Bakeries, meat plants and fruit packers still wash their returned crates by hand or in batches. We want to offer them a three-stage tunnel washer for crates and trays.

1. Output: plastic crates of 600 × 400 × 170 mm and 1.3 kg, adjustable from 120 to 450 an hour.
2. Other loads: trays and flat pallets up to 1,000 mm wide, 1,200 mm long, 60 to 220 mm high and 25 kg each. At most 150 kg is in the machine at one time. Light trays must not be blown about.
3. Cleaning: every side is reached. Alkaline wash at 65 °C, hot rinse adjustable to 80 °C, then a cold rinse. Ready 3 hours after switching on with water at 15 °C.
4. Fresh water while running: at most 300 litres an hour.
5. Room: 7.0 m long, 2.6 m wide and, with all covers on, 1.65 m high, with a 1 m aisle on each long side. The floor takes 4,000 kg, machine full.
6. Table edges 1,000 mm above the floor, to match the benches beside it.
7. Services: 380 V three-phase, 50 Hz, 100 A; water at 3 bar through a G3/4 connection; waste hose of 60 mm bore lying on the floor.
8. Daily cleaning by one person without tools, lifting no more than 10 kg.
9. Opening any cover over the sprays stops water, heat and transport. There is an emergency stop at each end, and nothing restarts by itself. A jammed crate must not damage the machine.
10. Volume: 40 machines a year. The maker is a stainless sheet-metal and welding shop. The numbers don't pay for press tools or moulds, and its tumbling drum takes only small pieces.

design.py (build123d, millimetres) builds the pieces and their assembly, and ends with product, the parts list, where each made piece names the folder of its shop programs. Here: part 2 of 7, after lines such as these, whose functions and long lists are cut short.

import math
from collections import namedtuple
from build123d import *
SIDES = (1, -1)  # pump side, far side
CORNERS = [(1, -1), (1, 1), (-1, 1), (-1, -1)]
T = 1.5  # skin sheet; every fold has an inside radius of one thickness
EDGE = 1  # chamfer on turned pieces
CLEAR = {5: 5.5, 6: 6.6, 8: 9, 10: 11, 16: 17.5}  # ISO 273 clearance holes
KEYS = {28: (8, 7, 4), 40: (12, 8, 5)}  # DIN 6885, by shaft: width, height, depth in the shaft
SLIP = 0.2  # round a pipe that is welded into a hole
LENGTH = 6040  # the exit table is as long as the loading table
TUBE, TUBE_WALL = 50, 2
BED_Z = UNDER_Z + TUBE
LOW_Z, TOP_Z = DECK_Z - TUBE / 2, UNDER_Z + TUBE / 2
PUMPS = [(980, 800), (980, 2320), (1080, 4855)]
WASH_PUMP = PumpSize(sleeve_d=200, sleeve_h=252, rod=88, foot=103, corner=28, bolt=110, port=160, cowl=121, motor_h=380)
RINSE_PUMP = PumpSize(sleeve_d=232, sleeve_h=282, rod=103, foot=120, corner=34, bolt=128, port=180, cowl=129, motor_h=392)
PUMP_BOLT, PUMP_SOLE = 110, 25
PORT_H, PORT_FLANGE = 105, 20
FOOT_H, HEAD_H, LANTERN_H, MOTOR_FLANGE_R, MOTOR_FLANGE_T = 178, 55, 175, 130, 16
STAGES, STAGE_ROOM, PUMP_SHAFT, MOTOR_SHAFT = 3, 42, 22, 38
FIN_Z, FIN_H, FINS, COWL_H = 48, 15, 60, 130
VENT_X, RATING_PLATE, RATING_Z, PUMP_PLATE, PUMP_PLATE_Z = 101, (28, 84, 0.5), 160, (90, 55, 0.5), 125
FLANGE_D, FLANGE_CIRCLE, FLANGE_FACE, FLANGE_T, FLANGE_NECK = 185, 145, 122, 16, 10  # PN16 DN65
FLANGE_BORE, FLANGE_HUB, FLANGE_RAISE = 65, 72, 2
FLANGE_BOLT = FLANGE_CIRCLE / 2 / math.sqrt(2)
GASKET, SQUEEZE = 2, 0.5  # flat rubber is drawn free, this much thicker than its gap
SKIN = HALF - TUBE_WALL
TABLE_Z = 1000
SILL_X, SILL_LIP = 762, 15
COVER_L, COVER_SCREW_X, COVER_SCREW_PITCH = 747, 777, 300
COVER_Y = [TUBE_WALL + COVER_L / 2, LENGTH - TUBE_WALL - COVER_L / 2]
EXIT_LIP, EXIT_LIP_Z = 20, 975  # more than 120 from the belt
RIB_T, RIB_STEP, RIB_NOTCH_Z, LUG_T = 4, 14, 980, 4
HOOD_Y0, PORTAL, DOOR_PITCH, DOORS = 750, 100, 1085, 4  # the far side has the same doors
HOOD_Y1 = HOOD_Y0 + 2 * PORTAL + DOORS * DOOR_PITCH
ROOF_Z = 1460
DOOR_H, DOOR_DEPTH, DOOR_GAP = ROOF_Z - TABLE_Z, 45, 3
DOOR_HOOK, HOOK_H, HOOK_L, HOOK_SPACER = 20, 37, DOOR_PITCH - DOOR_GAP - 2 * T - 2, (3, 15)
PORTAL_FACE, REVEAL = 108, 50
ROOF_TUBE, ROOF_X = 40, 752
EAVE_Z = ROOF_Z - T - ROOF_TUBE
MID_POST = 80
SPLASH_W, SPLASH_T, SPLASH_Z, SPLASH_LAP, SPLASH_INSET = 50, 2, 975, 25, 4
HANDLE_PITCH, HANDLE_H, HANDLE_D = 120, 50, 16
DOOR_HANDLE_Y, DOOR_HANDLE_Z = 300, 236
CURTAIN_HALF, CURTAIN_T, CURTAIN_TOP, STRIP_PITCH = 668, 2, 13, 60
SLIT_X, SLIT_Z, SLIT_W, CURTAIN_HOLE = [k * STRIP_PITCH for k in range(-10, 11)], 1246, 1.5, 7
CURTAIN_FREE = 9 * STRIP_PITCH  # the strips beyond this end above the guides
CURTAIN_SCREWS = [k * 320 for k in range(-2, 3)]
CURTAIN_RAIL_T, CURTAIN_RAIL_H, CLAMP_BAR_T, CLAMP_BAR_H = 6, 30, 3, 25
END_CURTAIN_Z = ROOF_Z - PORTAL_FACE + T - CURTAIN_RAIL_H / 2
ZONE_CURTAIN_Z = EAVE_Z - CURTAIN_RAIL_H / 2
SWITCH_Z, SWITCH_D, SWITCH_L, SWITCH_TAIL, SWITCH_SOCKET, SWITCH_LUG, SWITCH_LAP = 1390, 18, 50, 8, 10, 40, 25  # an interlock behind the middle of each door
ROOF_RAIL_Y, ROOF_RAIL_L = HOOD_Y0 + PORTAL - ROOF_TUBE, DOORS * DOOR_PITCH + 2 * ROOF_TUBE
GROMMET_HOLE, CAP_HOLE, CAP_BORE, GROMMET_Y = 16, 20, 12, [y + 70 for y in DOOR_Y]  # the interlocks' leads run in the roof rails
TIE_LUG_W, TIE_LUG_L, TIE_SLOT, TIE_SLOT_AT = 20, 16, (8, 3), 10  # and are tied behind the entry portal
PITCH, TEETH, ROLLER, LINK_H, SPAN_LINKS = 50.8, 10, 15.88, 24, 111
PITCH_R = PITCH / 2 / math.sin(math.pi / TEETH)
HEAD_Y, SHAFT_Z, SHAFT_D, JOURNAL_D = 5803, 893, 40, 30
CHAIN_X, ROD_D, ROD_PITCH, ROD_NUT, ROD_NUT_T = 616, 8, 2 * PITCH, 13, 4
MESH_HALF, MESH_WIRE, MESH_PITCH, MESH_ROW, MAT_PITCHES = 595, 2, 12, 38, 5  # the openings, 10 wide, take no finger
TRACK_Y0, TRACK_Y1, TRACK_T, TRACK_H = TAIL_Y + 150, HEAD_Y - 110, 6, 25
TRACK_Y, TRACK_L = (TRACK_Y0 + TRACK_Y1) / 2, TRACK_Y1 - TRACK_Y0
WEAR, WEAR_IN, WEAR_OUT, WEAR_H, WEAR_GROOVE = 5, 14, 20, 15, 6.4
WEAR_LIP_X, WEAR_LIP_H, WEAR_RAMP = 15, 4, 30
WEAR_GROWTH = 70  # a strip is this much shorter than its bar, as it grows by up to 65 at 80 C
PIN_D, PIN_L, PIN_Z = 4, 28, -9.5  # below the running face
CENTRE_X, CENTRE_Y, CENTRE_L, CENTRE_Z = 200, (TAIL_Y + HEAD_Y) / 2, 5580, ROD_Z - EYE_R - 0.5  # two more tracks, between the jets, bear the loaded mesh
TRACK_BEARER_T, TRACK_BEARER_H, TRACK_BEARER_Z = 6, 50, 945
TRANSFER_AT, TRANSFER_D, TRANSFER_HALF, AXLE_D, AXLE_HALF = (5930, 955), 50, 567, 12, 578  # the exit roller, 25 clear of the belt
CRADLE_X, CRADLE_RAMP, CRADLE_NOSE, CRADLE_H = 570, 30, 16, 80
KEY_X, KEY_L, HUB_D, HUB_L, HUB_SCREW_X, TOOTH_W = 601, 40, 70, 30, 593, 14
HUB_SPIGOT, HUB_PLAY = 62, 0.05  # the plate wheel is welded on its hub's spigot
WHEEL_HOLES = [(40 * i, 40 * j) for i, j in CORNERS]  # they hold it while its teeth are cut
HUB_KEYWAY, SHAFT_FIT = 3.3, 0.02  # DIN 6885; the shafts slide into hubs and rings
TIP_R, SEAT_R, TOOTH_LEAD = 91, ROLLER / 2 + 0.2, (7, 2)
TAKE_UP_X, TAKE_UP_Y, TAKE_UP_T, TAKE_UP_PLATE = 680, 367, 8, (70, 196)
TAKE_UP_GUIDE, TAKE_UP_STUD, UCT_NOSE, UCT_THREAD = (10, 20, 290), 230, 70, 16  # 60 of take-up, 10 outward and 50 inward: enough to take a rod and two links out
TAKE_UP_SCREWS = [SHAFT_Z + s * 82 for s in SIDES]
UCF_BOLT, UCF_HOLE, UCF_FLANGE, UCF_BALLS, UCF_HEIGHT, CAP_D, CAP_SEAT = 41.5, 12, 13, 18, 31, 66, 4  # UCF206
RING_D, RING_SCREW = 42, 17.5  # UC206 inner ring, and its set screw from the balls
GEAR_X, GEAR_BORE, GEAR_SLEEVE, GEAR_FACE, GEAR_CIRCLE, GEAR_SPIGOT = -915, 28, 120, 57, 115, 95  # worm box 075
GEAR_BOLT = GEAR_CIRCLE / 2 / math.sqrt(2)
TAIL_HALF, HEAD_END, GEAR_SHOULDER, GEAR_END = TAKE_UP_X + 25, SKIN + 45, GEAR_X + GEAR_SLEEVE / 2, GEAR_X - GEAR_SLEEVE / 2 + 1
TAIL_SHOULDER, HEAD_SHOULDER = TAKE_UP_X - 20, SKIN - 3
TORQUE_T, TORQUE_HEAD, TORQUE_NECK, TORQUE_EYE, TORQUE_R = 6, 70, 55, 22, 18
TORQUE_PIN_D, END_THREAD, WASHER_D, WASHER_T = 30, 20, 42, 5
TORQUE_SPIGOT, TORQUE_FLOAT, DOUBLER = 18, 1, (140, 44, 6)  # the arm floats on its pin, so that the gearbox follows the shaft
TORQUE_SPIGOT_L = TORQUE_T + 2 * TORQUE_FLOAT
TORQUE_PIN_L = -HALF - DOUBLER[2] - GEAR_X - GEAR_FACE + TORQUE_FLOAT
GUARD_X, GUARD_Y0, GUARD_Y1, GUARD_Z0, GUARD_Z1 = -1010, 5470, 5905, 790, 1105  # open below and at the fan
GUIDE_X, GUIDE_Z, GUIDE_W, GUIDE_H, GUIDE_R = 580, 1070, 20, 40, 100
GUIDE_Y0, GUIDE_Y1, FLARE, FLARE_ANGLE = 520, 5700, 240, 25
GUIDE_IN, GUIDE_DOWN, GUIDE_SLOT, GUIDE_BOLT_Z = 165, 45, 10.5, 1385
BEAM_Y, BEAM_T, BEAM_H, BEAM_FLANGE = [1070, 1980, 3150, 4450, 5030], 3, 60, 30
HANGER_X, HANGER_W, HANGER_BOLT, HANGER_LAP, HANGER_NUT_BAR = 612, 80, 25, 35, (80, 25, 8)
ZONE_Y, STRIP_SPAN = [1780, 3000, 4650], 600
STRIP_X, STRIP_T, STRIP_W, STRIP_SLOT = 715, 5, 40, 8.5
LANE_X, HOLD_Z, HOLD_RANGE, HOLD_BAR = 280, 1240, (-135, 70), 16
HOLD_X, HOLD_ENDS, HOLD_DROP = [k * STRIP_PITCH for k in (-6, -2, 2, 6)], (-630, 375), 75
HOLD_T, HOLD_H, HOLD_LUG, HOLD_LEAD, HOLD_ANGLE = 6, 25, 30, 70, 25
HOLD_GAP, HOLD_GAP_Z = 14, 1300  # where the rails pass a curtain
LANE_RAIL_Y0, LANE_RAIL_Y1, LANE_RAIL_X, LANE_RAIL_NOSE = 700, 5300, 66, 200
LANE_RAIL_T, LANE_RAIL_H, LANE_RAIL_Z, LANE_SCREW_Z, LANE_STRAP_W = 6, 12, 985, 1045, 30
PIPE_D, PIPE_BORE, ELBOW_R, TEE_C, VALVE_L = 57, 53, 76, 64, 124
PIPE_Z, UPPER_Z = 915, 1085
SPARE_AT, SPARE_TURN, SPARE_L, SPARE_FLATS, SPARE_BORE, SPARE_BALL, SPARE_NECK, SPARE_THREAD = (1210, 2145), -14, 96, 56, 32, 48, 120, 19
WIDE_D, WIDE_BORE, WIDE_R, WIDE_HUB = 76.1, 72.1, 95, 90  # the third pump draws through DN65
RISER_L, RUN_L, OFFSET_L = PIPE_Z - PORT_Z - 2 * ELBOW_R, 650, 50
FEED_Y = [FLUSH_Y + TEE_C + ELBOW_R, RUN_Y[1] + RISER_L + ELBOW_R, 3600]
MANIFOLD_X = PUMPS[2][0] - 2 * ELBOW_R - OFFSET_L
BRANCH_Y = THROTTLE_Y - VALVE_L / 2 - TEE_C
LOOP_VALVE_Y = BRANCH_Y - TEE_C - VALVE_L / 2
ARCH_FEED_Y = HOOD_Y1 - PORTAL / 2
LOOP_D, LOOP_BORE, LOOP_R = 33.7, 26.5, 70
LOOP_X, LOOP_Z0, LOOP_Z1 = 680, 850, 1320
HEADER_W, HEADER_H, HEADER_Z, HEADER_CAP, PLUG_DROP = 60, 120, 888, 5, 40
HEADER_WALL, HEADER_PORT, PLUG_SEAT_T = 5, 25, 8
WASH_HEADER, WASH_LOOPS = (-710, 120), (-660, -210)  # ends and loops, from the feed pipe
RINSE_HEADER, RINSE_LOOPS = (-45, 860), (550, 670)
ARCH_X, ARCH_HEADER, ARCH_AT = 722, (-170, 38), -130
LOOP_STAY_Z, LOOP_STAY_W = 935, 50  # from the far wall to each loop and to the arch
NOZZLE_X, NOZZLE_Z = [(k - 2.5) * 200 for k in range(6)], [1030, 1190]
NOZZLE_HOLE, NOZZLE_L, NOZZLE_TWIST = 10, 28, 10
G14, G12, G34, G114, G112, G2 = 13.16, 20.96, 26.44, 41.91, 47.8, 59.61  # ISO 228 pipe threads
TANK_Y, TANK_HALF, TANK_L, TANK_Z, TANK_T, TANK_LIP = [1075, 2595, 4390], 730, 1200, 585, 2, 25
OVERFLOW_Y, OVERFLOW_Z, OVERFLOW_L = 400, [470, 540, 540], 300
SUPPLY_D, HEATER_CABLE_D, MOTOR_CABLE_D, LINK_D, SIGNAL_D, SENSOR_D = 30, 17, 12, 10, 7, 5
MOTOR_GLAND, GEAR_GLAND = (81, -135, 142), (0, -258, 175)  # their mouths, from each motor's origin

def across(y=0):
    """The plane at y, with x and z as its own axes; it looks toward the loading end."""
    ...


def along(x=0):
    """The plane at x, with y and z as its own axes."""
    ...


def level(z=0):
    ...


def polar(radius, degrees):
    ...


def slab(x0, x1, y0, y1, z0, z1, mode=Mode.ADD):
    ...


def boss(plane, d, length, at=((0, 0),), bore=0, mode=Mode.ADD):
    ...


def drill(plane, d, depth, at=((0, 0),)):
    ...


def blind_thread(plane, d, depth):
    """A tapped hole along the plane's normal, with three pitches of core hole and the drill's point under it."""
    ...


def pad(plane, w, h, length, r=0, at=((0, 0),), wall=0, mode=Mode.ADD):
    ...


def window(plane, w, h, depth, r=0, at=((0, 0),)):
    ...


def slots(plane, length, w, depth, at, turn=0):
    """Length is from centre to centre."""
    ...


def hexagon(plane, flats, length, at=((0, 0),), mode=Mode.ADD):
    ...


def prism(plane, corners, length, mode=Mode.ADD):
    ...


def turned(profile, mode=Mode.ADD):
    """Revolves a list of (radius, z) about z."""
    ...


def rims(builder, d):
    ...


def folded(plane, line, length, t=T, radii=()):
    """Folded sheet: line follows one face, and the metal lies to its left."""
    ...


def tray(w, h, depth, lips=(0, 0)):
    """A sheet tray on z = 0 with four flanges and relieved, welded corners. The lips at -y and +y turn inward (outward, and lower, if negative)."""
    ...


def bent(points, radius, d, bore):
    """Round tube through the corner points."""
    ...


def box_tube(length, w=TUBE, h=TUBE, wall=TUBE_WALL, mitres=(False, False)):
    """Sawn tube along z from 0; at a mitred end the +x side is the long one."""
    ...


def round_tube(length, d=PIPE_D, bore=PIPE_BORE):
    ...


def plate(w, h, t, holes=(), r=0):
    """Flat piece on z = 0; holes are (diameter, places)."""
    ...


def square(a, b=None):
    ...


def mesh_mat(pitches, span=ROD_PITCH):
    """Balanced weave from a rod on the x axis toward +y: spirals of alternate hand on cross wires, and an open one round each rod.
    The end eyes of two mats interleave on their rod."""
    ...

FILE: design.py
def make_belt_mesh():
    return mesh_mat(MAT_PITCHES)


def make_short_belt_mesh():
    """Where the belt leaves a sprocket."""
    return mesh_mat(1, ROD_PITCH * math.cos(math.pi / TEETH / 2))


def make_nose_mesh():
    """Round a sprocket the rods come closer, and the spirals slide into each other."""
    return mesh_mat(1, 2 * PITCH_R * math.sin(2 * math.pi / TEETH))


def gap_flank(reach, offset=0):
    """One flank of the tooth gap on +x is an arc about the next roller: its root, its end at that reach from the axis, and its centre."""
    here, after = (Vector(polar(PITCH_R, a)) for a in (0, 360 / TEETH))
    flank = PITCH - SEAT_R + offset
    lean = math.degrees(math.acos((reach ** 2 + PITCH_R ** 2 - flank ** 2) / (2 * reach * PITCH_R)))
    return after + (here - after) * (flank / PITCH), Vector(polar(reach, 360 / TEETH - lean)), after


def make_sprocket():
    """Plate wheel about z, with a roller seat on +x."""
    (rise, taper), (root, mouth, centre) = TOOTH_LEAD, gap_flank(TIP_R + SEAT_R)
    side = [(0, TOOTH_W / 2), (TIP_R - rise, TOOTH_W / 2), (TIP_R, TOOTH_W / 2 - taper)]
    with BuildSketch() as gap:
        with BuildLine():
            mirror(RadiusArc(root, mouth, SEAT_R - PITCH), Plane.XZ)
            ThreePointArc(root, (PITCH_R - SEAT_R, 0), (root.X, -root.Y))
            Line(mouth, (mouth.X, -mouth.Y))
        make_face()
    with BuildPart() as p:
        turned([(r, -z) for r, z in side] + side[::-1])
        with BuildSketch(level(-TOOTH_W / 2)):
            with PolarLocations(0, TEETH):
                add(gap.sketch)
        extrude(amount=TOOTH_W, dir=(0, 0, 1), mode=Mode.SUBTRACT)
        drill(level(-TOOTH_W / 2), HUB_SPIGOT, TOOTH_W)
        drill(level(-TOOTH_W / 2), CLEAR[6], TOOTH_W, WHEEL_HOLES)
    return p.part


def make_sprocket_hub():
    """About its wheel's middle; a jig sets the keyway, on +x, under a roller seat, so that both chains keep step."""
    key = KEYS[SHAFT_D][0]
    with BuildPart() as p:
        boss(level(TOOTH_W / 2), HUB_D, HUB_L)
        boss(level(-TOOTH_W / 2), HUB_SPIGOT - HUB_PLAY, TOOTH_W)
        drill(level(-TOOTH_W / 2), SHAFT_D, TOOTH_W + HUB_L)
        chamfer([*rims(p, SHAFT_D), rims(p, HUB_D)[-1], rims(p, HUB_SPIGOT - HUB_PLAY)[0]], EDGE)
        slab(0, SHAFT_D / 2 + HUB_KEYWAY, -key / 2, key / 2, -TOOTH_W / 2, TOOTH_W / 2 + HUB_L, Mode.SUBTRACT)  # DIN 6885 key 12 x 8
        drill(along(), 8, HUB_D / 2, [(0, CHAIN_X - HUB_SCREW_X)])
    return p.part


def key_floor(d):
    return d / 2 - KEYS[d][2]


def keyways(driven):
    """(middle, length, width, height of the floor)"""
    seats = [(s * KEY_X, KEY_L, SHAFT_D) for s in SIDES] + [(GEAR_X, 2 * KEY_L, GEAR_BORE)] * driven
    return [(x, length, KEYS[d][0], key_floor(d)) for x, length, d in seats]


def cut_keyways(driven):
    for x, length, width, floor in keyways(driven):
        with BuildSketch(level(floor)) as s:
            with Locations((x, 0)):
                SlotOverall(length, width)
        extrude(s.sketch, amount=SHAFT_D / 2, mode=Mode.SUBTRACT)


def shaft_body(half):
    boss(along(-half), SHAFT_D - SHAFT_FIT, 2 * half)


def chamfer_shaft(builder):
    ends = builder.edges().filter_by(GeomType.CIRCLE).sort_by(Axis.X)
    chamfer([ends[0], ends[-1], *rims(builder, SHAFT_D - SHAFT_FIT)], EDGE)


def make_tail_shaft():
    with BuildPart() as p:
        shaft_body(TAIL_SHOULDER)
        boss(along(-TAIL_HALF), JOURNAL_D - SHAFT_FIT, 2 * TAIL_HALF)
        chamfer_shaft(p)
        cut_keyways(driven=False)
    return p.part


def make_head_shaft():
    with BuildPart() as p:
        shaft_body(HEAD_SHOULDER)
        boss(along(GEAR_SHOULDER), JOURNAL_D - SHAFT_FIT, HEAD_END - GEAR_SHOULDER)
        boss(along(GEAR_END), GEAR_BORE - SHAFT_FIT, GEAR_SHOULDER - GEAR_END)
        chamfer_shaft(p)
        cut_keyways(driven=True)
        blind_thread(along(GEAR_END), 10, END_THREAD)
    return p.part


def parallel_key(d, length):
    width, high = KEYS[d][:2]
    with BuildPart() as p:
        with BuildSketch():
            SlotOverall(length, width)
        extrude(amount=high)
    return p.part


def make_sprocket_key():
    return parallel_key(SHAFT_D, KEY_L)


def make_drive_key():
    return parallel_key(GEAR_BORE, 2 * KEY_L)


def track_bar(length):
    """Flat bar on edge, about its middle; z = 0 is the running face of its wear strip."""
    with BuildPart() as p:
        pad(level(-WEAR), TRACK_T, length, -TRACK_H)
        drill(along(-TRACK_T / 2), PIN_D, TRACK_T, [(0, PIN_Z)])
    return p.part


def make_track_bar():
    return track_bar(TRACK_L)


def make_centre_bar():
    return track_bar(CENTRE_L)


def make_track_bearer():
    """Ties the upper track bars, and is notched for the centre bars; about the middle of its upper edge."""
    notch = TRACK_BEARER_Z - (CENTRE_Z - WEAR - TRACK_H)
    with BuildPart() as p:
        pad(level(), 2 * CHAIN_X - TRACK_T, TRACK_BEARER_T, -TRACK_BEARER_H)
        window(level(), WEAR_GROOVE, TRACK_BEARER_T, -notch, at=[(s * CENTRE_X, 0) for s in SIDES])
    return p.part


def wear_section(lipped):
    groove = [(-WEAR_GROOVE / 2, -WEAR_H), (-WEAR_GROOVE / 2, -WEAR), (WEAR_GROOVE / 2, -WEAR), (WEAR_GROOVE / 2, -WEAR_H)]
    lip = [(WEAR_OUT, -WEAR_H), (WEAR_OUT, WEAR_LIP_H), (WEAR_LIP_X, WEAR_LIP_H), (WEAR_LIP_X, 0)]
    return [(-WEAR_IN, 0), (-WEAR_IN, -WEAR_H), *groove, *(lip if lipped else [(WEAR_IN, -WEAR_H), (WEAR_IN, 0)])]


def wear_strip(bar_length, lipped):
    """It is pinned in the middle only, and both ends are ramps."""
    cos, sin = polar(1, WEAR_RAMP)
    with BuildPart() as p:
        prism(across(bar_length / 2), wear_section(lipped), bar_length)
        for s in SIDES:
            split(bisect_by=Plane((0, s * (bar_length - WEAR_GROWTH) / 2, 0), z_dir=(0, -s * sin, -cos)))
        drill(along(-WEAR_IN), PIN_D, WEAR_IN + WEAR_OUT, [(0, PIN_Z)])
    return p.part


def make_wear_strip():
    """Its lip guides the chain."""
    return wear_strip(TRACK_L, lipped=True)


def make_centre_strip():
    return wear_strip(CENTRE_L, lipped=False)


def make_roller_cradle():
    """The axle lies loose in a vee at the foot of a ramp: what the belt draws in pushes the roller out of the way. About the axle."""
    back, top = LENGTH - TUBE_WALL - T - TRANSFER_AT[0], EXIT_LIP_Z - 2 * T - TRANSFER_AT[1]
    r, (cos, sin) = AXLE_D / 2, polar(1, CRADLE_RAMP)
    ramp = [((top * cos + r) / sin, top), (0, -r / cos), (-r, -r * (1 - sin) / cos), (-r, top)]
    with BuildPart() as p:
        prism(along(-LUG_T / 2), [(-CRADLE_NOSE, top), (-CRADLE_NOSE, -CRADLE_NOSE), (back, top - CRADLE_H), (back, top), *ramp], LUG_T)
    return p.part


def make_exit_roller():
    with BuildPart() as p:
        boss(level(-TRANSFER_HALF), TRANSFER_D, 2 * TRANSFER_HALF, bore=AXLE_D + 0.1)
        drill(level(10 - TRANSFER_HALF), TRANSFER_D - 2 * T, 2 * (TRANSFER_HALF - 10))
    return p.part


def make_roller_axle():
    with BuildPart() as p:
        boss(level(-AXLE_HALF), AXLE_D, 2 * AXLE_HALF)
        for s in SIDES:
            boss(level(s * (TRANSFER_HALF - 10.1)), 2 * AXLE_D, -s * 8)
    return p.part


def make_take_up_plate():
    holes = [(CLEAR[16], [(0, 0)]), (8, [(0, z - SHAFT_Z) for z in TAKE_UP_SCREWS])]
    return plate(*TAKE_UP_PLATE, TAKE_UP_T, holes, r=4)


def make_take_up_guide():
    return plate(*TAKE_UP_GUIDE)


def make_take_up_bearing():
    """UCT206 housing with its outer ring; the shaft lies along x, the stud along +y."""
    with BuildPart() as p:
        boss(along(-14), 84, 28)
        pad(along(-14), 57, 102, 28, r=3)
        pad(along(-14), 40, 56, 28, r=6, at=[(50, 0)])
        window(along(-14), 12, 37, 28, r=2, at=[(48, 0)])
        for s in SIDES:
            slab(-6, 6, -30, 30, s * 44.5, s * 52, Mode.SUBTRACT)
        drill(across(UCT_NOSE), 16, UCT_THREAD)
        drill(along(-14), 42.2, 28)
        drill(along(-6.1), 50.1, 12.2)
    return p.part


def make_flange_bearing():
    """UCF206 housing with its outer ring and a seat for an end cap, standing on z = 0."""
    with BuildPart() as p:
        pad(level(), 108, 108, UCF_FLANGE, r=12)
        turned([(0, UCF_FLANGE), (42, UCF_FLANGE), (38, UCF_HEIGHT), (0, UCF_HEIGHT)])
        drill(level(), UCF_HOLE, UCF_FLANGE, square(UCF_BOLT))
        drill(level(), 42.2, UCF_HEIGHT)
        drill(level(11.9), 50.1, 12.2)
        drill(level(UCF_HEIGHT), CAP_D, -CAP_SEAT)
        boss(along(36), 7, 14, [(0, 22)])
    return p.part


def make_bearing_cap():
    """Covers the head shaft's free end and its set screw."""
    with BuildPart() as p:
        boss(level(), CAP_D, 23)
        fillet(rims(p, CAP_D)[-1], 3)
        drill(level(), CAP_D - 4, 21)
    return p.part


def make_bearing_ring():
    """Inner ring and ball row of a UC206 insert, about the balls' plane."""
    with BuildPart() as p:
        boss(level(-15.9), RING_D, 38.1, bore=JOURNAL_D)
        boss(level(-6), 50, 12, bore=JOURNAL_D)
        drill(along(), 6, RING_D / 2, [(0, RING_SCREW)])
    return p.part


def make_gear_motor():
    """Worm box 075, its wheel on a friction torque limiter, with an IEC 80 motor; the output lies along x, the motor points to the loading end."""
    worm = [(0, 75)]
    with BuildPart() as p:
        pad(along(-45), 172, 205, 90, r=14, at=[(0, 16.5)])
        boss(along(-GEAR_FACE), 140, 2 * GEAR_FACE)
        boss(along(-GEAR_SLEEVE / 2 + 0.5), GEAR_SPIGOT, GEAR_SLEEVE - 1)
        boss(across(-86), 80, 16, worm)
        boss(across(-102), 120, 26, worm)
        with BuildSketch(across(-128)):
            with Locations(*worm):
                Circle(67)
                with PolarLocations(71, 24):
                    Rectangle(14, 3)
        extrude(amount=150)
        boss(across(-278), 158, 75, worm)
        pad(level(135), 92, 92, 65, r=8, at=[(0, -190)])
        boss(across(GEAR_GLAND[1]), 28, -22, [GEAR_GLAND[::2]])
        drill(along(-GEAR_SLEEVE / 2), 45.1, GEAR_SLEEVE)
        drill(along(-15.1), 121, 30.2)
        drill(along(GEAR_FACE), 8, -18, square(GEAR_BOLT))
    return p.part


def make_gear_output():
    with BuildPart() as p:
        boss(along(-GEAR_SLEEVE / 2), 45, GEAR_SLEEVE, bore=GEAR_BORE)
        boss(along(-15), 120, 30, bore=GEAR_BORE)
        slab(-GEAR_SLEEVE / 2, GEAR_SLEEVE / 2, -4, 4, 0, GEAR_BORE / 2 + HUB_KEYWAY, Mode.SUBTRACT)
    return p.part


def make_torque_arm():
    reach = SHAFT_Z - TOP_Z
    half = [(TORQUE_EYE, -reach - TORQUE_EYE), (TORQUE_HEAD, -TORQUE_NECK), (TORQUE_HEAD, TORQUE_HEAD)]
    with BuildPart() as p:
        with BuildSketch(along()) as s:
            Polygon(*[(-y, z) for y, z in half[::-1]], *half, align=None)
            fillet(s.vertices(), TORQUE_R)
        extrude(amount=TORQUE_T)
        drill(along(), GEAR_SPIGOT + 0.4, TORQUE_T)
        drill(along(), CLEAR[8], TORQUE_T, square(GEAR_BOLT))
        slots(along(), 2 * TORQUE_FLOAT, TORQUE_SPIGOT + 2 * SLIP, TORQUE_T, [(0, -reach)], 90)
    return p.part


def make_torque_pin():
    with BuildPart() as p:
        boss(level(), TORQUE_PIN_D, TORQUE_PIN_L - TORQUE_SPIGOT_L)
        boss(level(), TORQUE_SPIGOT, TORQUE_PIN_L)
        chamfer(rims(p, TORQUE_SPIGOT)[-1], EDGE)
        blind_thread(-level(TORQUE_PIN_L), 10, END_THREAD)
    return p.part


def make_pin_doubler():
    """Spreads the torque pin's load to the top rail's corners."""
    return plate(*DOUBLER, r=5)


def make_shaft_washer():
    return round_tube(WASHER_T, WASHER_D, CLEAR[10])


def make_drive_guard():
    """Hood over the gear motor; its foot lies on the chain cover, under that cover's screws. About the middle of the cover's outer edge."""
    out, top, hem = GUARD_X + SKIN, GUARD_Z1 - TABLE_Z - T, GUARD_Z0 - TABLE_Z - T
    with BuildPart() as p:
        folded(across(GUARD_Y1 - COVER_Y[1]), [(SKIN - SILL_X, T), (0, T), (0, top), (out, top), (out, hem)], GUARD_Y1 - GUARD_Y0)
        drill(level(), CLEAR[6], T, [(SKIN - COVER_SCREW_X, s * COVER_SCREW_PITCH / 2) for s in SIDES])
    return p.part


def make_guard_end():
    """Closes the guard, and props it against the trough."""
    return plate(-GUARD_X - SKIN, GUARD_Z1 - GUARD_Z0, T, r=2 * T)


# Hood

def portal_member(length, mitres):
    """Channel along z from 0: outer flange on x = 0, face on y = 0, reveal toward -x. The mitre crosses the flat of the face only."""
    b = 2 * T
    with BuildPart() as p:
        folded(level(), [(-PORTAL_FACE, REVEAL), (-PORTAL_FACE, 0), (0, 0), (0, PORTAL)], length)
        for end, way in [cut for cut, wanted in zip(((0, 1), (length, -1)), mitres) if wanted]:
            outline = [(0, 0), (0, b), (-b, b), (b - PORTAL_FACE, PORTAL_FACE - b), (b - PORTAL_FACE, PORTAL_FACE), (-PORTAL_FACE, PORTAL_FACE), (-PORTAL_FACE, 0)]
            prism(across(PORTAL), [(x, end + way * z) for x, z in outline], PORTAL, Mode.SUBTRACT)
    return p.part


def make_lintel():
    return portal_member(2 * SKIN, (True, True))


def make_right_jamb():
    return portal_member(DOOR_H, (False, True))


def make_left_jamb():
    return portal_member(DOOR_H, (True, False))


def make_pipe_jamb():
    with BuildPart() as p:
        add(make_left_jamb())
        drill(along(-T), PIPE_D + SLIP, T, [(HOOD_Y1 - ARCH_FEED_Y, ROOF_Z - UPPER_Z)])
    return p.part


def make_mid_post():
    return box_tube(EAVE_Z - BED_Z, MID_POST, ROOF_TUBE)


def make_roof_rail():
    """It has a grommet hole beside each interlock."""
    with BuildPart() as p:
        add(box_tube(ROOF_RAIL_L, ROOF_TUBE, ROOF_TUBE, T))
        drill(along(-ROOF_TUBE / 2), GROMMET_HOLE, T, [(0, y - ROOF_RAIL_Y) for y in GROMMET_Y])
    return p.part


def make_rail_cap():
    return plate(ROOF_TUBE, ROOF_TUBE, T, r=T)


def make_grommet_cap():
    return plate(ROOF_TUBE, ROOF_TUBE, T, [(CAP_HOLE, [(0, 0)])], r=T)


def make_tie_lug():
    """Its foot is welded on y = 0; the wires lie along its free edge."""
    with BuildPart() as p:
        folded(along(-TIE_LUG_W / 2), [(0, TIE_LUG_L), (0, 0), (TIE_LUG_L, 0)], TIE_LUG_W)
        window(level(), *TIE_SLOT, T, at=[(0, TIE_SLOT_AT)])
    return p.part


def grommet(hole, bore):
    neck = hole / 2
    with BuildPart() as p:
        turned([(bore / 2, -T - 2), (neck + 0.7, -T - 2), (neck + 0.7, -T), (neck, -T), (neck, 0), (neck + 3, 0), (neck + 2, 2.5), (bore / 2, 2.5)])
    return p.part


def make_grommet():
    return grommet(GROMMET_HOLE, SENSOR_D)


def make_cap_grommet():
    return grommet(CAP_HOLE, CAP_BORE)


def make_splash_strip():
    """Stands behind the gap between two doors; its foot passes under their lips to the wall."""
    wall = SKIN - T - ROOF_X
    with BuildPart() as p:
        folded(across(SPLASH_W / 2), [(wall, -SPLASH_LAP), (wall, 0), (-SPLASH_INSET, 0), (-SPLASH_INSET, EAVE_Z - SPLASH_Z)], SPLASH_W, SPLASH_T)
    return p.part


def make_roof_bow():
    return box_tube(2 * (ROOF_X - ROOF_TUBE), ROOF_TUBE, ROOF_TUBE, T)


def make_roof_sheet():
    return plate(2 * ROOF_X, DOOR_PITCH, T)


def make_hook_spacer():
    return plate(*HOOK_SPACER, HOOK_L)


def make_hook_rail():
    """Stands off the roof rail's outer face on its spacer; a door's upper lip hangs behind it."""
    with BuildPart() as p:
        slab(HOOK_SPACER[0], HOOK_SPACER[0] + T, -HOOK_L / 2, HOOK_L / 2, 0, HOOK_H)
    return p.part


def make_door():
    """Face on z = 0; the upper lip hangs behind the hook rail, the lower one inside the sill."""
    with BuildPart() as p:
        tray(DOOR_PITCH - DOOR_GAP, DOOR_H, DOOR_DEPTH, lips=(-SILL_LIP, DOOR_HOOK))
        drill(level(), CLEAR[8], T, [(x, DOOR_HANDLE_Z - DOOR_H / 2 + y) for x, y in square(DOOR_HANDLE_Y, HANDLE_PITCH / 2)])
    return p.part


def make_handle():
    a, high = HANDLE_PITCH / 2, HANDLE_H - HANDLE_D / 2
    with BuildPart() as p:
        with BuildLine():
            FilletPolyline((-a, 0, 0), (-a, 0, high), (a, 0, high), (a, 0, 0), radius=18)
        with BuildSketch():
            with Locations((-a, 0)):
                SlotOverall(22, HANDLE_D, rotation=90)
        sweep()
        drill(level(), 8, 14, [(s * a, 0) for s in SIDES])
    return p.part


def make_curtain_rail():
    return plate(2 * CURTAIN_HALF, CURTAIN_RAIL_H, CURTAIN_RAIL_T, [(6, [(x, 0) for x in CURTAIN_SCREWS])])


def make_clamp_bar():
    return plate(2 * CURTAIN_HALF, CLAMP_BAR_H, CLAMP_BAR_T, [(CLEAR[6], [(x, 0) for x in CURTAIN_SCREWS])])


def curtain(screw_z):
    """Hangs from its screws at z = 0; each slit ends in a punched hole."""
    hem, short, slit = TABLE_Z - screw_z, GUIDE_Z + GUIDE_H / 2 + 5 - screw_z, SLIT_Z - screw_z
    face = across(CURTAIN_T)
    with BuildPart() as p:
        slab(-CURTAIN_HALF, CURTAIN_HALF, 0, CURTAIN_T, short, CURTAIN_TOP)
        slab(-CURTAIN_FREE, CURTAIN_FREE, 0, CURTAIN_T, hem, short)
        window(face, SLIT_W, slit - hem, CURTAIN_T, at=[(x, (slit + hem) / 2) for x in SLIT_X])
        drill(face, CURTAIN_HOLE, CURTAIN_T, [(x, slit) for x in SLIT_X] + [(x, 0) for x in CURTAIN_SCREWS])
    return p.part


def make_end_curtain():
    return curtain(END_CURTAIN_Z)


def make_zone_curtain():
    """Four of its slits are widened for the hold-down rails."""
    with BuildPart() as p:
        add(curtain(ZONE_CURTAIN_Z))
        slots(across(CURTAIN_T), HOLD_GAP_Z - TABLE_Z, HOLD_GAP, CURTAIN_T, [(x, (HOLD_GAP_Z + TABLE_Z) / 2 - ZONE_CURTAIN_Z) for x in HOLD_X], 90)
    return p.part


def make_switch_lug():
    """Laps the roof rail's inner face; about the switch's axis."""
    with BuildPart() as p:
        slab(-SWITCH_LUG / 2, SWITCH_LUG / 2, 0, EAVE_Z + SWITCH_LAP - SWITCH_Z, 0, LUG_T)
        boss(level(), SWITCH_LUG, LUG_T)
        drill(level(), SWITCH_D, LUG_T)
    return p.part


def make_door_switch():
    """Potted M18 x 1 barrel with its locknut and an M12 socket; it looks along +z."""
    with BuildPart() as p:
        boss(level(-SWITCH_TAIL), SWITCH_D, SWITCH_L)
        boss(level(-SWITCH_TAIL), 12, -SWITCH_SOCKET)
        hexagon(level(), 24, -4)
    return p.part


def make_door_magnet():
    return round_tube(34, 22, 0)


# Guides and hold-downs

def guide_corners():
    """The guide runs along +y from its bend; the lead-in flares toward +x."""
    back, out = polar(FLARE, FLARE_ANGLE)
    return [(0, GUIDE_Y1 - GUIDE_Y0, 0), (0, 0, 0), (out, -back, 0)]


def make_side_guide():
    with BuildPart() as p:
        with BuildLine():
            FilletPolyline(*guide_corners(), radius=GUIDE_R)
        with BuildSketch(across(GUIDE_Y1 - GUIDE_Y0)):
            RectangleRounded(GUIDE_W, GUIDE_H, T)
            Rectangle(GUIDE_W - 2 * T, GUIDE_H - 2 * T, mode=Mode.SUBTRACT)
        sweep()
    return p.part


def make_guide_cap():
    return plate(GUIDE_W, GUIDE_H, T, r=T)


def make_guide_beam():
    """An angle under both roof rails, about the middle of its slots."""
    top = EAVE_Z - GUIDE_BOLT_Z
    with BuildPart() as p:
        folded(along(-ROOF_X + T), [(BEAM_FLANGE, top), (0, top), (0, top - BEAM_H)], 2 * (ROOF_X - T), BEAM_T)
        slots(across(BEAM_T), GUIDE_IN + 2 * HANGER_BOLT, GUIDE_SLOT, BEAM_T, [(s * (HANGER_X - GUIDE_IN / 2), 0) for s in SIDES])
        drill(across(BEAM_T), CLEAR[8], BEAM_T)  # for the lane rail's hanger
    return p.part


def make_guide_hanger():
    """Its foot is notched round the guide's top and back; about the middle of its bolts."""
    seat, top = GUIDE_Z + GUIDE_H / 2 - GUIDE_BOLT_Z, GUIDE_DOWN + HANGER_W / 2 - HANGER_BOLT
    with BuildPart() as p:
        slab(-HANGER_W / 2, HANGER_W / 2, -LUG_T / 2, LUG_T / 2, seat, top)
        slab(GUIDE_X + GUIDE_W / 2 - HANGER_X, HANGER_W / 2, -LUG_T / 2, LUG_T / 2, seat - HANGER_LAP, seat)
        slots(across(LUG_T / 2), GUIDE_DOWN, GUIDE_SLOT, LUG_T, [(s * HANGER_BOLT, GUIDE_DOWN / 2) for s in SIDES], 90)
    return p.part


def make_hanger_nut_bar():
    return plate(*HANGER_NUT_BAR, [(10, [(s * HANGER_BOLT, 0) for s in SIDES])])


def make_adjusting_strip():
    """Stands on a rib, with a slot for the hold-down's screw."""
    low, high = HOLD_RANGE
    with BuildPart() as p:
        slab(-STRIP_T / 2, STRIP_T / 2, -STRIP_W / 2, STRIP_W / 2, 0, EAVE_Z - TABLE_Z)
        slots(along(-STRIP_T / 2), high - low + 8 - STRIP_SLOT, STRIP_SLOT, STRIP_T, [(0, HOLD_Z + (low + high) / 2 - TABLE_Z)], 90)
    return p.part


def make_hold_down_bar():
    with BuildPart() as p:
        pad(along(-STRIP_X), HOLD_BAR, HOLD_BAR, 2 * STRIP_X)
        for s in SIDES:
            blind_thread(Plane((s * STRIP_X, 0, 0), z_dir=(-s, 0, 0)), 8, 16)
    return p.part


def make_hold_down_rail():
    """A plate on edge that hangs from the bars by two lugs; both ends turn up, so that a crate slides under them."""
    (start, end), (run, rise) = HOLD_ENDS, polar(HOLD_LEAD, HOLD_ANGLE)
    sole = [(start - run, rise), (start, 0), (end, 0), (end + run, rise)]
    with BuildPart() as p:
        with BuildSketch(along(-HOLD_T / 2)) as s:
            Polygon(*sole, *[(y, z + HOLD_H) for y, z in sole[::-1]], align=None)
            fillet(s.vertices(), HOLD_T)
        extrude(amount=HOLD_T)
        pad(level(), HOLD_T, HOLD_LUG, HOLD_DROP - HOLD_BAR / 2, at=[(0, e * STRIP_SPAN / 2) for e in SIDES])
    return p.part


def make_lane_rail():
    """Flat bar, bent to a long loop with a point at each end; about the middle of its lower side."""
    half = (LANE_RAIL_Y1 - LANE_RAIL_Y0) / 2
    bend = half - LANE_RAIL_NOSE
    with BuildSketch() as outline:
        Polygon((0, -half), (LANE_RAIL_X, -bend), (LANE_RAIL_X, bend), (0, half), (-LANE_RAIL_X, bend), (-LANE_RAIL_X, -bend), align=None)
        fillet(outline.vertices(), 15)
    with BuildPart() as p:
        with BuildSketch():
            add(outline.sketch)
            offset(outline.sketch, -LANE_RAIL_T, mode=Mode.SUBTRACT)
        extrude(amount=LANE_RAIL_H, dir=(0, 0, 1))
    return p.part


def make_lane_tie():
    """Joins the loop's two sides, and reaches up to a hanger."""
    inside, screw = LANE_RAIL_X - LANE_RAIL_T, LANE_SCREW_Z - LANE_RAIL_Z
    with BuildPart() as p:
        slab(-inside, inside, 0, LUG_T, 0, LANE_RAIL_H)
        slab(-LANE_STRAP_W / 2, LANE_STRAP_W / 2, 0, LUG_T, 0, screw + LANE_STRAP_W / 2)
        drill(across(LUG_T), CLEAR[8], LUG_T, [(0, screw)])
    return p.part


def make_lane_hanger():
    pitch = GUIDE_BOLT_Z - LANE_SCREW_Z
    return plate(LANE_STRAP_W, pitch + LANE_STRAP_W, LUG_T, [(CLEAR[8], [(0, s * pitch / 2) for s in SIDES])], r=5)


def make_crate():
    """Euro crate 600 x 400 x 170, upside down."""
    with BuildPart() as p:
        pad(level(), 396, 594, 16, r=15)
        pad(level(), 376, 574, 170, r=12)
        window(level(), 370, 568, 167, r=9)
        window(level(160), 50, 60, 10, at=[(68 * i, 78 * j) for i in range(-2, 3) for j in range(-3, 4)])
        window(along(-200), 50, 100, 400, at=[(78 * j, 95) for j in range(-3, 4)])
        window(across(300), 110, 32, 600, r=12, at=[(0, 45)])
    return p.part


# Spray system

def header(ends, loops, feed_z, ring=True):
    """Rectangular tube about its feed pipe, with a hole under each end of its loops."""
    with BuildPart() as p:
        pad(across(ends[1]), HEADER_W, HEADER_H, ends[1] - ends[0], r=HEADER_WALL, wall=HEADER_WALL)
        drill(along(), PIPE_BORE, HEADER_W, [(0, feed_z)])
        drill(level(), HEADER_PORT, HEADER_H, [(0, y) for y in loops])
        if ring:
            drill(along(), HEADER_PORT, -HEADER_W, [(y, LOOP_Z0 - HEADER_Z) for y in loops])
    return p.part


def make_wash_header():
    return header(WASH_HEADER, WASH_LOOPS, PIPE_Z - HEADER_Z)


def make_rinse_header():
    return header(RINSE_HEADER, RINSE_LOOPS, PIPE_Z - HEADER_Z)


def make_arch_header():
    return header(ARCH_HEADER, [ARCH_AT], 0, ring=False)


def make_header_cap():
    return plate(HEADER_W, HEADER_H, HEADER_CAP, r=HEADER_WALL)


def make_flushing_cap():
    return plate(HEADER_W, HEADER_H, PLUG_SEAT_T, [(G12, [(0, -PLUG_DROP)])], r=HEADER_WALL)


def make_flushing_plug():
    with BuildPart() as p:
        boss(level(), G12, -12)
        boss(level(), 26, 4)
        hexagon(level(4), 10, -7, mode=Mode.SUBTRACT)
    return p.part

def loop_nozzles():
    """(x, z) on the pipe's axis, and the way that each nozzle points."""
    rows = [((x, z), (0, 0, way)) for z, way in ((LOOP_Z1, -1), (LOOP_Z0, 1)) for x in NOZZLE_X]
    return rows + [((s * LOOP_X, z), (-s, 0, 0)) for s in SIDES for z in NOZZLE_Z]


def arch_nozzles():
    return [((x, LOOP_Z1), (0, 0, -1)) for x in NOZZLE_X] + [((s * ARCH_X, NOZZLE_Z[1]), (-s, 0, 0)) for s in SIDES]


def from_top_run(corners):
    return [(x, 0, z - LOOP_Z1) for x, z in corners]


def loop_corners():
    return from_top_run([(LOOP_X, HEADER_Z + HEADER_H / 2), (LOOP_X, LOOP_Z1), (-LOOP_X, LOOP_Z1), (-LOOP_X, LOOP_Z0), (LOOP_X - HEADER_W / 2, LOOP_Z0)])


def arch_corners():
    return from_top_run([(ARCH_X, UPPER_Z + HEADER_H / 2), (ARCH_X, LOOP_Z1), (-ARCH_X, LOOP_Z1), (-ARCH_X, LOOP_STAY_Z + PLUG_SEAT_T)])


def spray_pipe(corners, nozzles):
    """About the middle of its top run, with a hole under each nozzle."""
    with BuildPart() as p:
        bent(corners, LOOP_R, LOOP_D, LOOP_BORE)
        with BuildSketch(*[Plane((x, 0, z - LOOP_Z1), z_dir=way) for (x, z), way in nozzles]):
            Circle(NOZZLE_HOLE / 2)
        extrude(amount=LOOP_D, mode=Mode.SUBTRACT)
    return p.part


def make_spray_loop():
    return spray_pipe(loop_corners(), loop_nozzles())


def make_rinse_arch():
    return spray_pipe(arch_corners(), arch_nozzles())


def make_loop_stay():
    """A saddle for the loop's far leg, about the pipe's axis."""
    with BuildPart() as p:
        slab(LOOP_X - SKIN + T, 0, -LOOP_STAY_W / 2, LOOP_STAY_W / 2, 0, LUG_T)
        drill(level(), LOOP_D + SLIP, LUG_T)
    return p.part


def make_arch_foot():
    """Carries the arch's far leg, which is flushed through its plug; about the pipe's axis."""
    with BuildPart() as p:
        slab(ARCH_X - SKIN + T, 0, -LOOP_STAY_W / 2, LOOP_STAY_W / 2, 0, PLUG_SEAT_T)
        boss(level(), LOOP_STAY_W, PLUG_SEAT_T)
        drill(level(), G12, PLUG_SEAT_T)
    return p.part


def make_nozzle():
    """A G3/8 saddle nipple on a pipe along x, whose crown is z = 0, a cap nut, and a flat fan tip. A dovetail twists the fan, so that neighbours don't collide."""
    with BuildPart() as p:
        boss(level(-3), 17, 21)
        drill(along(-LOOP_D / 2), LOOP_D, LOOP_D, [(0, -LOOP_D / 2)])
        hexagon(level(9), 22, 13)
        boss(level(22), 12, NOZZLE_L - 22)
        drill(level(-3), NOZZLE_HOLE, 21)
        drill(level(), 4, NOZZLE_L)
        prism(facing_out(NOZZLE_TWIST, -7), [(0, NOZZLE_L - 5), (3, NOZZLE_L), (-3, NOZZLE_L)], 14, Mode.SUBTRACT)
    return p.part


def elbow(d, bore, radius):
    """Butt-weld elbow about its corner point, with its mouths on +z and +x."""
    with BuildPart() as p:
        with BuildSketch(level(radius)):
            Circle(d / 2)
            Circle(bore / 2, mode=Mode.SUBTRACT)
        revolve(axis=Axis((radius, 0, radius), (0, -1, 0)), revolution_arc=90)
    return p.part


def tee(d, bore, reach):
    """Butt-weld tee: the run lies along y, the branch on +z."""
    with BuildPart() as p:
        boss(across(reach), d, 2 * reach)
        boss(level(), d - 0.4, reach)
        drill(across(reach), bore, 2 * reach)
        drill(level(), bore - 0.4, reach)
    return p.part


def make_elbow():
    return elbow(PIPE_D, PIPE_BORE, ELBOW_R)


def make_wide_elbow():
    return elbow(WIDE_D, WIDE_BORE, WIDE_R)


def make_tee():
    return tee(PIPE_D, PIPE_BORE, TEE_C)


def make_suction_pipe():
    return round_tube(PUMPS[0][0] - ELBOW_R - TANK_HALF)


def make_long_suction_pipe():
    return round_tube(PUMPS[2][0] - WIDE_R - TANK_HALF, WIDE_D, WIDE_BORE)


def make_delivery_pipe():
    return round_tube(RISER_L)


def make_long_delivery_pipe():
    return round_tube(RUN_L)


def make_feed_pipe():
    return round_tube(PUMPS[0][0] - ELBOW_R - LOOP_X - HEADER_W / 2)


def make_stub_pipe():
    return round_tube(MANIFOLD_X - ELBOW_R - LOOP_X - HEADER_W / 2)


def make_offset_pipe():
    return round_tube(OFFSET_L)


def make_branch_pipe():
    return round_tube(LOOP_VALVE_Y - VALVE_L / 2 - FEED_Y[2] - ELBOW_R)


def make_tee_pipe():
    return round_tube(UPPER_Z - ELBOW_R - PIPE_Z - TEE_C)


def make_upper_pipe():
    return round_tube(ARCH_FEED_Y - BRANCH_Y - 2 * ELBOW_R)


def make_overflow_pipe():
    return round_tube(OVERFLOW_L)


def weld_flange(d, bore, hub):
    """PN16 DN65 face on z = 0, with a neck of the pipe's size; its four holes are tapped M16."""
    with BuildPart() as p:
        turned([(max(FLANGE_BORE, bore) / 2, 0), (FLANGE_FACE / 2, 0), (FLANGE_FACE / 2 + FLANGE_RAISE, FLANGE_RAISE), (FLANGE_D / 2, FLANGE_RAISE), (FLANGE_D / 2, FLANGE_T),
                (hub / 2, FLANGE_T), (d / 2, FLANGE_T + FLANGE_NECK), (bore / 2, FLANGE_T + FLANGE_NECK)])
        chamfer(rims(p, FLANGE_D), EDGE)
        drill(level(), 16, FLANGE_T, square(FLANGE_BOLT))
    return p.part


def make_pipe_flange():
    return weld_flange(PIPE_D, PIPE_BORE, FLANGE_HUB)


def make_wide_flange():
    return weld_flange(WIDE_D, WIDE_BORE, WIDE_HUB)


def make_flange_gasket():
    with BuildPart() as p:
        boss(level(-SQUEEZE / 2), FLANGE_D - 2, GASKET + SQUEEZE, bore=67)
        drill(level(-SQUEEZE / 2), 17, GASKET + SQUEEZE, square(FLANGE_BOLT))
    return p.part


def make_clean_out():
    """Weld-end union with a blank nut."""
    with BuildPart() as p:
        turned([(0, 0), (PIPE_D / 2, 0), (PIPE_D / 2, 16), (44, 26), (0, 26)])
        hexagon(level(26), 96, 36)
        drill(level(), PIPE_BORE, 56)
    return p.part


def make_valve_body():
    """Three-piece DN50 ball valve with weld ends; the flow lies along y, the stem on +z."""
    with BuildPart() as p:
        boss(across(VALVE_L / 2), PIPE_D, VALVE_L)
        boss(across(50), 72, 100)
        boss(across(28), 86, 56)
        for y in (40, -28):
            boss(across(y), 92, 12)
        boss(level(), 30, 62)
        Sphere(38, mode=Mode.SUBTRACT)
        drill(across(VALVE_L / 2), 50, VALVE_L)
        drill(level(), 14.1, 62)
    return p.part


def make_valve_ball():
    """Ball, stem and lever, open."""
    with BuildPart() as p:
        Sphere(37.9)
        boss(level(), 14, 76)
        drill(across(40), 50, 80)
        folded(along(-10), [(-14, 64), (40, 64), (58, 80), (150, 80)], 20, 4)
    return p.part


def make_spare_valve_body():
    """One-piece G1 1/2 ball valve, female and male, with a long neck for a lagged pipe; the flow lies along y, the stem on +z."""
    with BuildPart() as p:
        boss(across(SPARE_L / 2), G112, SPARE_THREAD)
        boss(across(SPARE_L / 2 - SPARE_THREAD), SPARE_FLATS - 2, SPARE_L - SPARE_THREAD)
        hexagon(across(-SPARE_L / 2), SPARE_FLATS, -22)
        boss(across(SPARE_L / 2), SPARE_FLATS + 5, SPARE_L, mode=Mode.INTERSECT)
        boss(level(), 12, SPARE_NECK)
        Sphere(SPARE_BALL / 2 + 0.1, mode=Mode.SUBTRACT)
        drill(across(SPARE_L / 2), SPARE_BORE, SPARE_L)
        drill(across(-SPARE_L / 2), G112, -SPARE_THREAD)
        drill(level(), 8.1, SPARE_NECK)
    return p.part


def make_spare_valve_ball():
    """Ball, stem and wing handle, open."""
    with BuildPart() as p:
        Sphere(SPARE_BALL / 2)
        boss(level(), 8, SPARE_NECK + 1)
        drill(across(SPARE_BALL), SPARE_BORE, 2 * SPARE_BALL)
        boss(level(SPARE_NECK + 0.5), 12, 12)
        pad(level(SPARE_NECK + 6), 5, 44, 10, r=2)
    return p.part


# Pumps: each part has its origin under the middle of the sole; the inlet is toward -y

def pump_levels(size):
    """Heights of the head, of its deck and of the motor's flange."""
    head = FOOT_H + size.sleeve_h
    return head, head + HEAD_H, head + HEAD_H + LANTERN_H


def stage_levels(size):
    return [FOOT_H + k * (size.sleeve_h - STAGE_ROOM) / STAGES for k in range(STAGES + 1)]


def facing_out(degrees, radius):
    """An upright plane that looks away from the z axis."""
    return Plane.YZ.rotated((0, 0, degrees)).offset(radius)


def pump_foot(size):
    """The water rises through the middle into the stages, and comes back down inside the sleeve."""
    port, neck, shoulder = [(0, PORT_H)], size.port - PORT_FLANGE, FOOT_H - 8
    a, b = size.foot + 24, size.bolt + 25
    with BuildPart() as p:
        with BuildSketch() as sole:
            with BuildLine():
                for s in SIDES:
                    ThreePointArc((s * a, -b), (s * (a + 10), 0), (s * a, b))
                    Line((-a, s * b), (a, s * b))
            make_face()
            fillet(sole.vertices(), 18)
        extrude(amount=PUMP_SOLE, dir=(0, 0, 1))
        fillet(p.edges().group_by(Axis.Z)[-1], 3)
        pad(level(PUMP_SOLE), 2 * size.foot, 2 * size.foot, shoulder - PUMP_SOLE, r=size.corner)
        fillet(p.faces().filter_by(Plane.XY).sort_by(Axis.Z)[1].inner_wires()[0].edges(), 10)
        fillet(p.edges().group_by(Axis.Z)[-1], 2.5)
        boss(level(shoulder), size.sleeve_d + 0.8, FOOT_H - shoulder)
        boss(across(neck), 92, 2 * neck, port)
        for s in SIDES:
            boss(across(s * neck), FLANGE_D, s * (FLANGE_RAISE - PORT_FLANGE), port)
            boss(across(s * neck), FLANGE_FACE, -s * PORT_FLANGE, port)
            drill(across(s * neck), 18, -s * PORT_FLANGE, [(x, PORT_H + z) for x, z in square(FLANGE_BOLT)])
        drill(level(), 14, PUMP_SOLE, square(PUMP_BOLT, size.bolt))
        drill(level(PUMP_SOLE), 27, 10, square(PUMP_BOLT, size.bolt))
        drill(across(-size.port), FLANGE_BORE, -size.port, port)
        drill(level(65), 80, FOOT_H)
        drill(across(size.port), FLANGE_BORE, size.port - 60, port)
        boss(level(145), size.sleeve_d - 8, FOOT_H, bore=size.sleeve_d - 40, mode=Mode.SUBTRACT)
        slab(-30, 30, size.sleeve_d / 2 - 38, size.sleeve_d / 2 - 10, PORT_H, 160, Mode.SUBTRACT)
    return p.part


def pump_sleeve(size):
    with BuildPart() as p:
        boss(level(FOOT_H), size.sleeve_d, size.sleeve_h + 8, bore=size.sleeve_d - 4)
    return p.part


def pump_stages(size):
    d, floors = size.sleeve_d - 40, stage_levels(size)
    with BuildPart() as p:
        boss(level(FOOT_H), d, floors[-1] - FOOT_H, bore=d - 4)
        for z in floors:
            boss(level(z), d, 2, bore=72)
    return p.part


def pump_head(size):
    """Round head with an ear for each tie rod, and the flaring lantern with a ribbed window on each side."""
    head, deck, flange = pump_levels(size)
    top = flange - MOTOR_FLANGE_T
    with BuildPart() as p:
        with BuildSketch(level(deck)) as ears:
            Circle(size.sleeve_d / 2 + 12)
            for turn in (45, -45):
                SlotCenterToCenter(2 * math.hypot(size.rod, size.rod), 40, rotation=turn)
            fillet(ears.vertices().filter_by(lambda v: min(abs(v.X), abs(v.Y)) > 1).sort_by_distance((0, 0, 0))[:8], 12)
        extrude(amount=-30)
        fillet(p.edges().group_by(Axis.Z)[-1], 4)
        boss(level(head), size.sleeve_d + 18, HEAD_H - 30)
        turned([(66, deck), (86, deck), (86, deck + 10), (78, deck + 16), (98, top - 10), (108, top), (MOTOR_FLANGE_R, top), (MOTOR_FLANGE_R, flange), (88, flange)])
        for s, e in CORNERS:
            prism(across(e * 42), [(s * 56, deck), (s * 78, deck), (s * 114, top), (s * 80, top)], -e * 12)
        window(along(-MOTOR_FLANGE_R), 84, 120, 2 * MOTOR_FLANGE_R, r=12, at=[(0, deck + 82)])
        boss(level(FOOT_H - 8), 14, deck - FOOT_H + 24, square(size.rod))
        hexagon(level(deck), 22, 12, square(size.rod))
        boss(level(head), size.sleeve_d, 10, bore=size.sleeve_d - 4, mode=Mode.SUBTRACT)
        drill(level(head), PUMP_SHAFT + 0.1, HEAD_H)
        drill(level(deck), G14, -14, [(VENT_X, 0)])
    return p.part


def coupling_guard():
    """Lies inside the lantern; about its own foot."""
    with BuildPart() as p:
        turned([(64, 0), (65, 0), (86, LANTERN_H - 8), (85, LANTERN_H - 8)])
    return p.part


def pump_motor(size):
    """5.5 kW two-pole motor with its fins, pads for the rating plate, terminal box, and fan cowl with three screws."""
    flange = pump_levels(size)[2]
    shield, fins, top = flange + MOTOR_FLANGE_T, flange + FIN_Z, flange + size.motor_h
    cowl, tip, box = top - COWL_H, size.cowl - 4, flange + 104
    core = tip - FIN_H
    with BuildPart() as p:
        with BuildSketch(Plane.XZ) as outline:
            Polygon((0, flange), (MOTOR_FLANGE_R, flange), (MOTOR_FLANGE_R, shield), (98, shield), (tip - 2, fins - 12), (tip - 2, fins), (core, fins), (core, cowl),
                    (size.cowl, cowl), (size.cowl, top - 34), (size.cowl - 22, top), (0, top), align=None)
            fillet(outline.vertices().filter_by(lambda v: v.X > 0 and v.Y > cowl + 1), 12)
        revolve(axis=Axis.Z)
        with BuildSketch(level(fins)):
            with PolarLocations(core + FIN_H / 2 - 0.5, FINS, 3):
                Rectangle(FIN_H + 1, 3)
        extrude(amount=cowl - fins)
        for turn in (-45, -135):
            pad(facing_out(turn, core - 6), 40, cowl - fins, FIN_H + 6.5, at=[(0, (cowl + fins) / 2)])
        for turn in (30, 150, 270):
            boss(facing_out(turn, size.cowl - 1), 10, 4, [(0, cowl + 14)])
        pad(across(-90), 118, 112, 70, r=10, at=[(0, box)])
        pad(across(-160), 104, 98, 14, r=14, at=[(0, box)])
        fillet(p.edges().group_by(Axis.Y)[0], 4)
        boss(across(-174), 9, 3, [(x, box + z) for x, z in square(40, 37)])
        boss(along(-MOTOR_GLAND[0]), 28, 2 * MOTOR_GLAND[0], [(MOTOR_GLAND[1], flange + MOTOR_GLAND[2])])
        window(level(top), 14, 14, -3, at=[(20 * i, 20 * j) for i in range(-3, 4) for j in range(-3, 4) if i * i + j * j < 14])
        drill(level(flange), MOTOR_SHAFT + 0.1, 30)
    return p.part


def pump_rotor(size):
    """Shaft with its impellers, seal collars, split coupling and the motor's shaft end."""
    head, deck, flange = pump_levels(size)
    d = size.sleeve_d - 70
    with BuildPart() as p:
        boss(level(FOOT_H + 10), PUMP_SHAFT, deck - FOOT_H + 40)
        for z in stage_levels(size)[:-1]:
            boss(level(z + 30), d, 3)
            boss(level(z + 14), d, 2, bore=70)
            with BuildSketch(level(z + 16)):
                with PolarLocations(d / 4 + 16, 6):
                    Rectangle(d / 2 - 29, 2, rotation=50)
            extrude(amount=14)
        boss(level(head - 0.2), 40, -20)
        boss(level(deck + 0.2), 40, 12)
        boss(level(deck + 45), 66, 70)
        boss(level(flange + 28), MOTOR_SHAFT, -88)
    return p.part


def make_pump_foot():
    return pump_foot(WASH_PUMP)


def make_pump_sleeve():
    return pump_sleeve(WASH_PUMP)


def make_pump_stages():
    return pump_stages(WASH_PUMP)


def make_pump_head():
    return pump_head(WASH_PUMP)


def make_pump_motor():
    return pump_motor(WASH_PUMP)


def make_pump_rotor():
    return pump_rotor(WASH_PUMP)


def make_rinse_pump_foot():
    return pump_foot(RINSE_PUMP)


def make_rinse_pump_sleeve():
    return pump_sleeve(RINSE_PUMP)


def make_rinse_pump_stages():
    return pump_stages(RINSE_PUMP)


def make_rinse_pump_head():
    return pump_head(RINSE_PUMP)


def make_rinse_pump_motor():
    return pump_motor(RINSE_PUMP)


def make_rinse_pump_rotor():
    return pump_rotor(RINSE_PUMP)


def make_pump_guard():
    return coupling_guard()


def make_rinse_pump_guard():
    return coupling_guard()


def make_vent_plug():
    with BuildPart() as p:
        boss(level(), G14, -10)
        hexagon(level(), 17, 12)
        boss(level(12), 9, 12)
    return p.part


def make_motor_plate():
    return plate(*RATING_PLATE, r=2)


def make_pump_plate():
    return plate(*PUMP_PLATE, r=3)
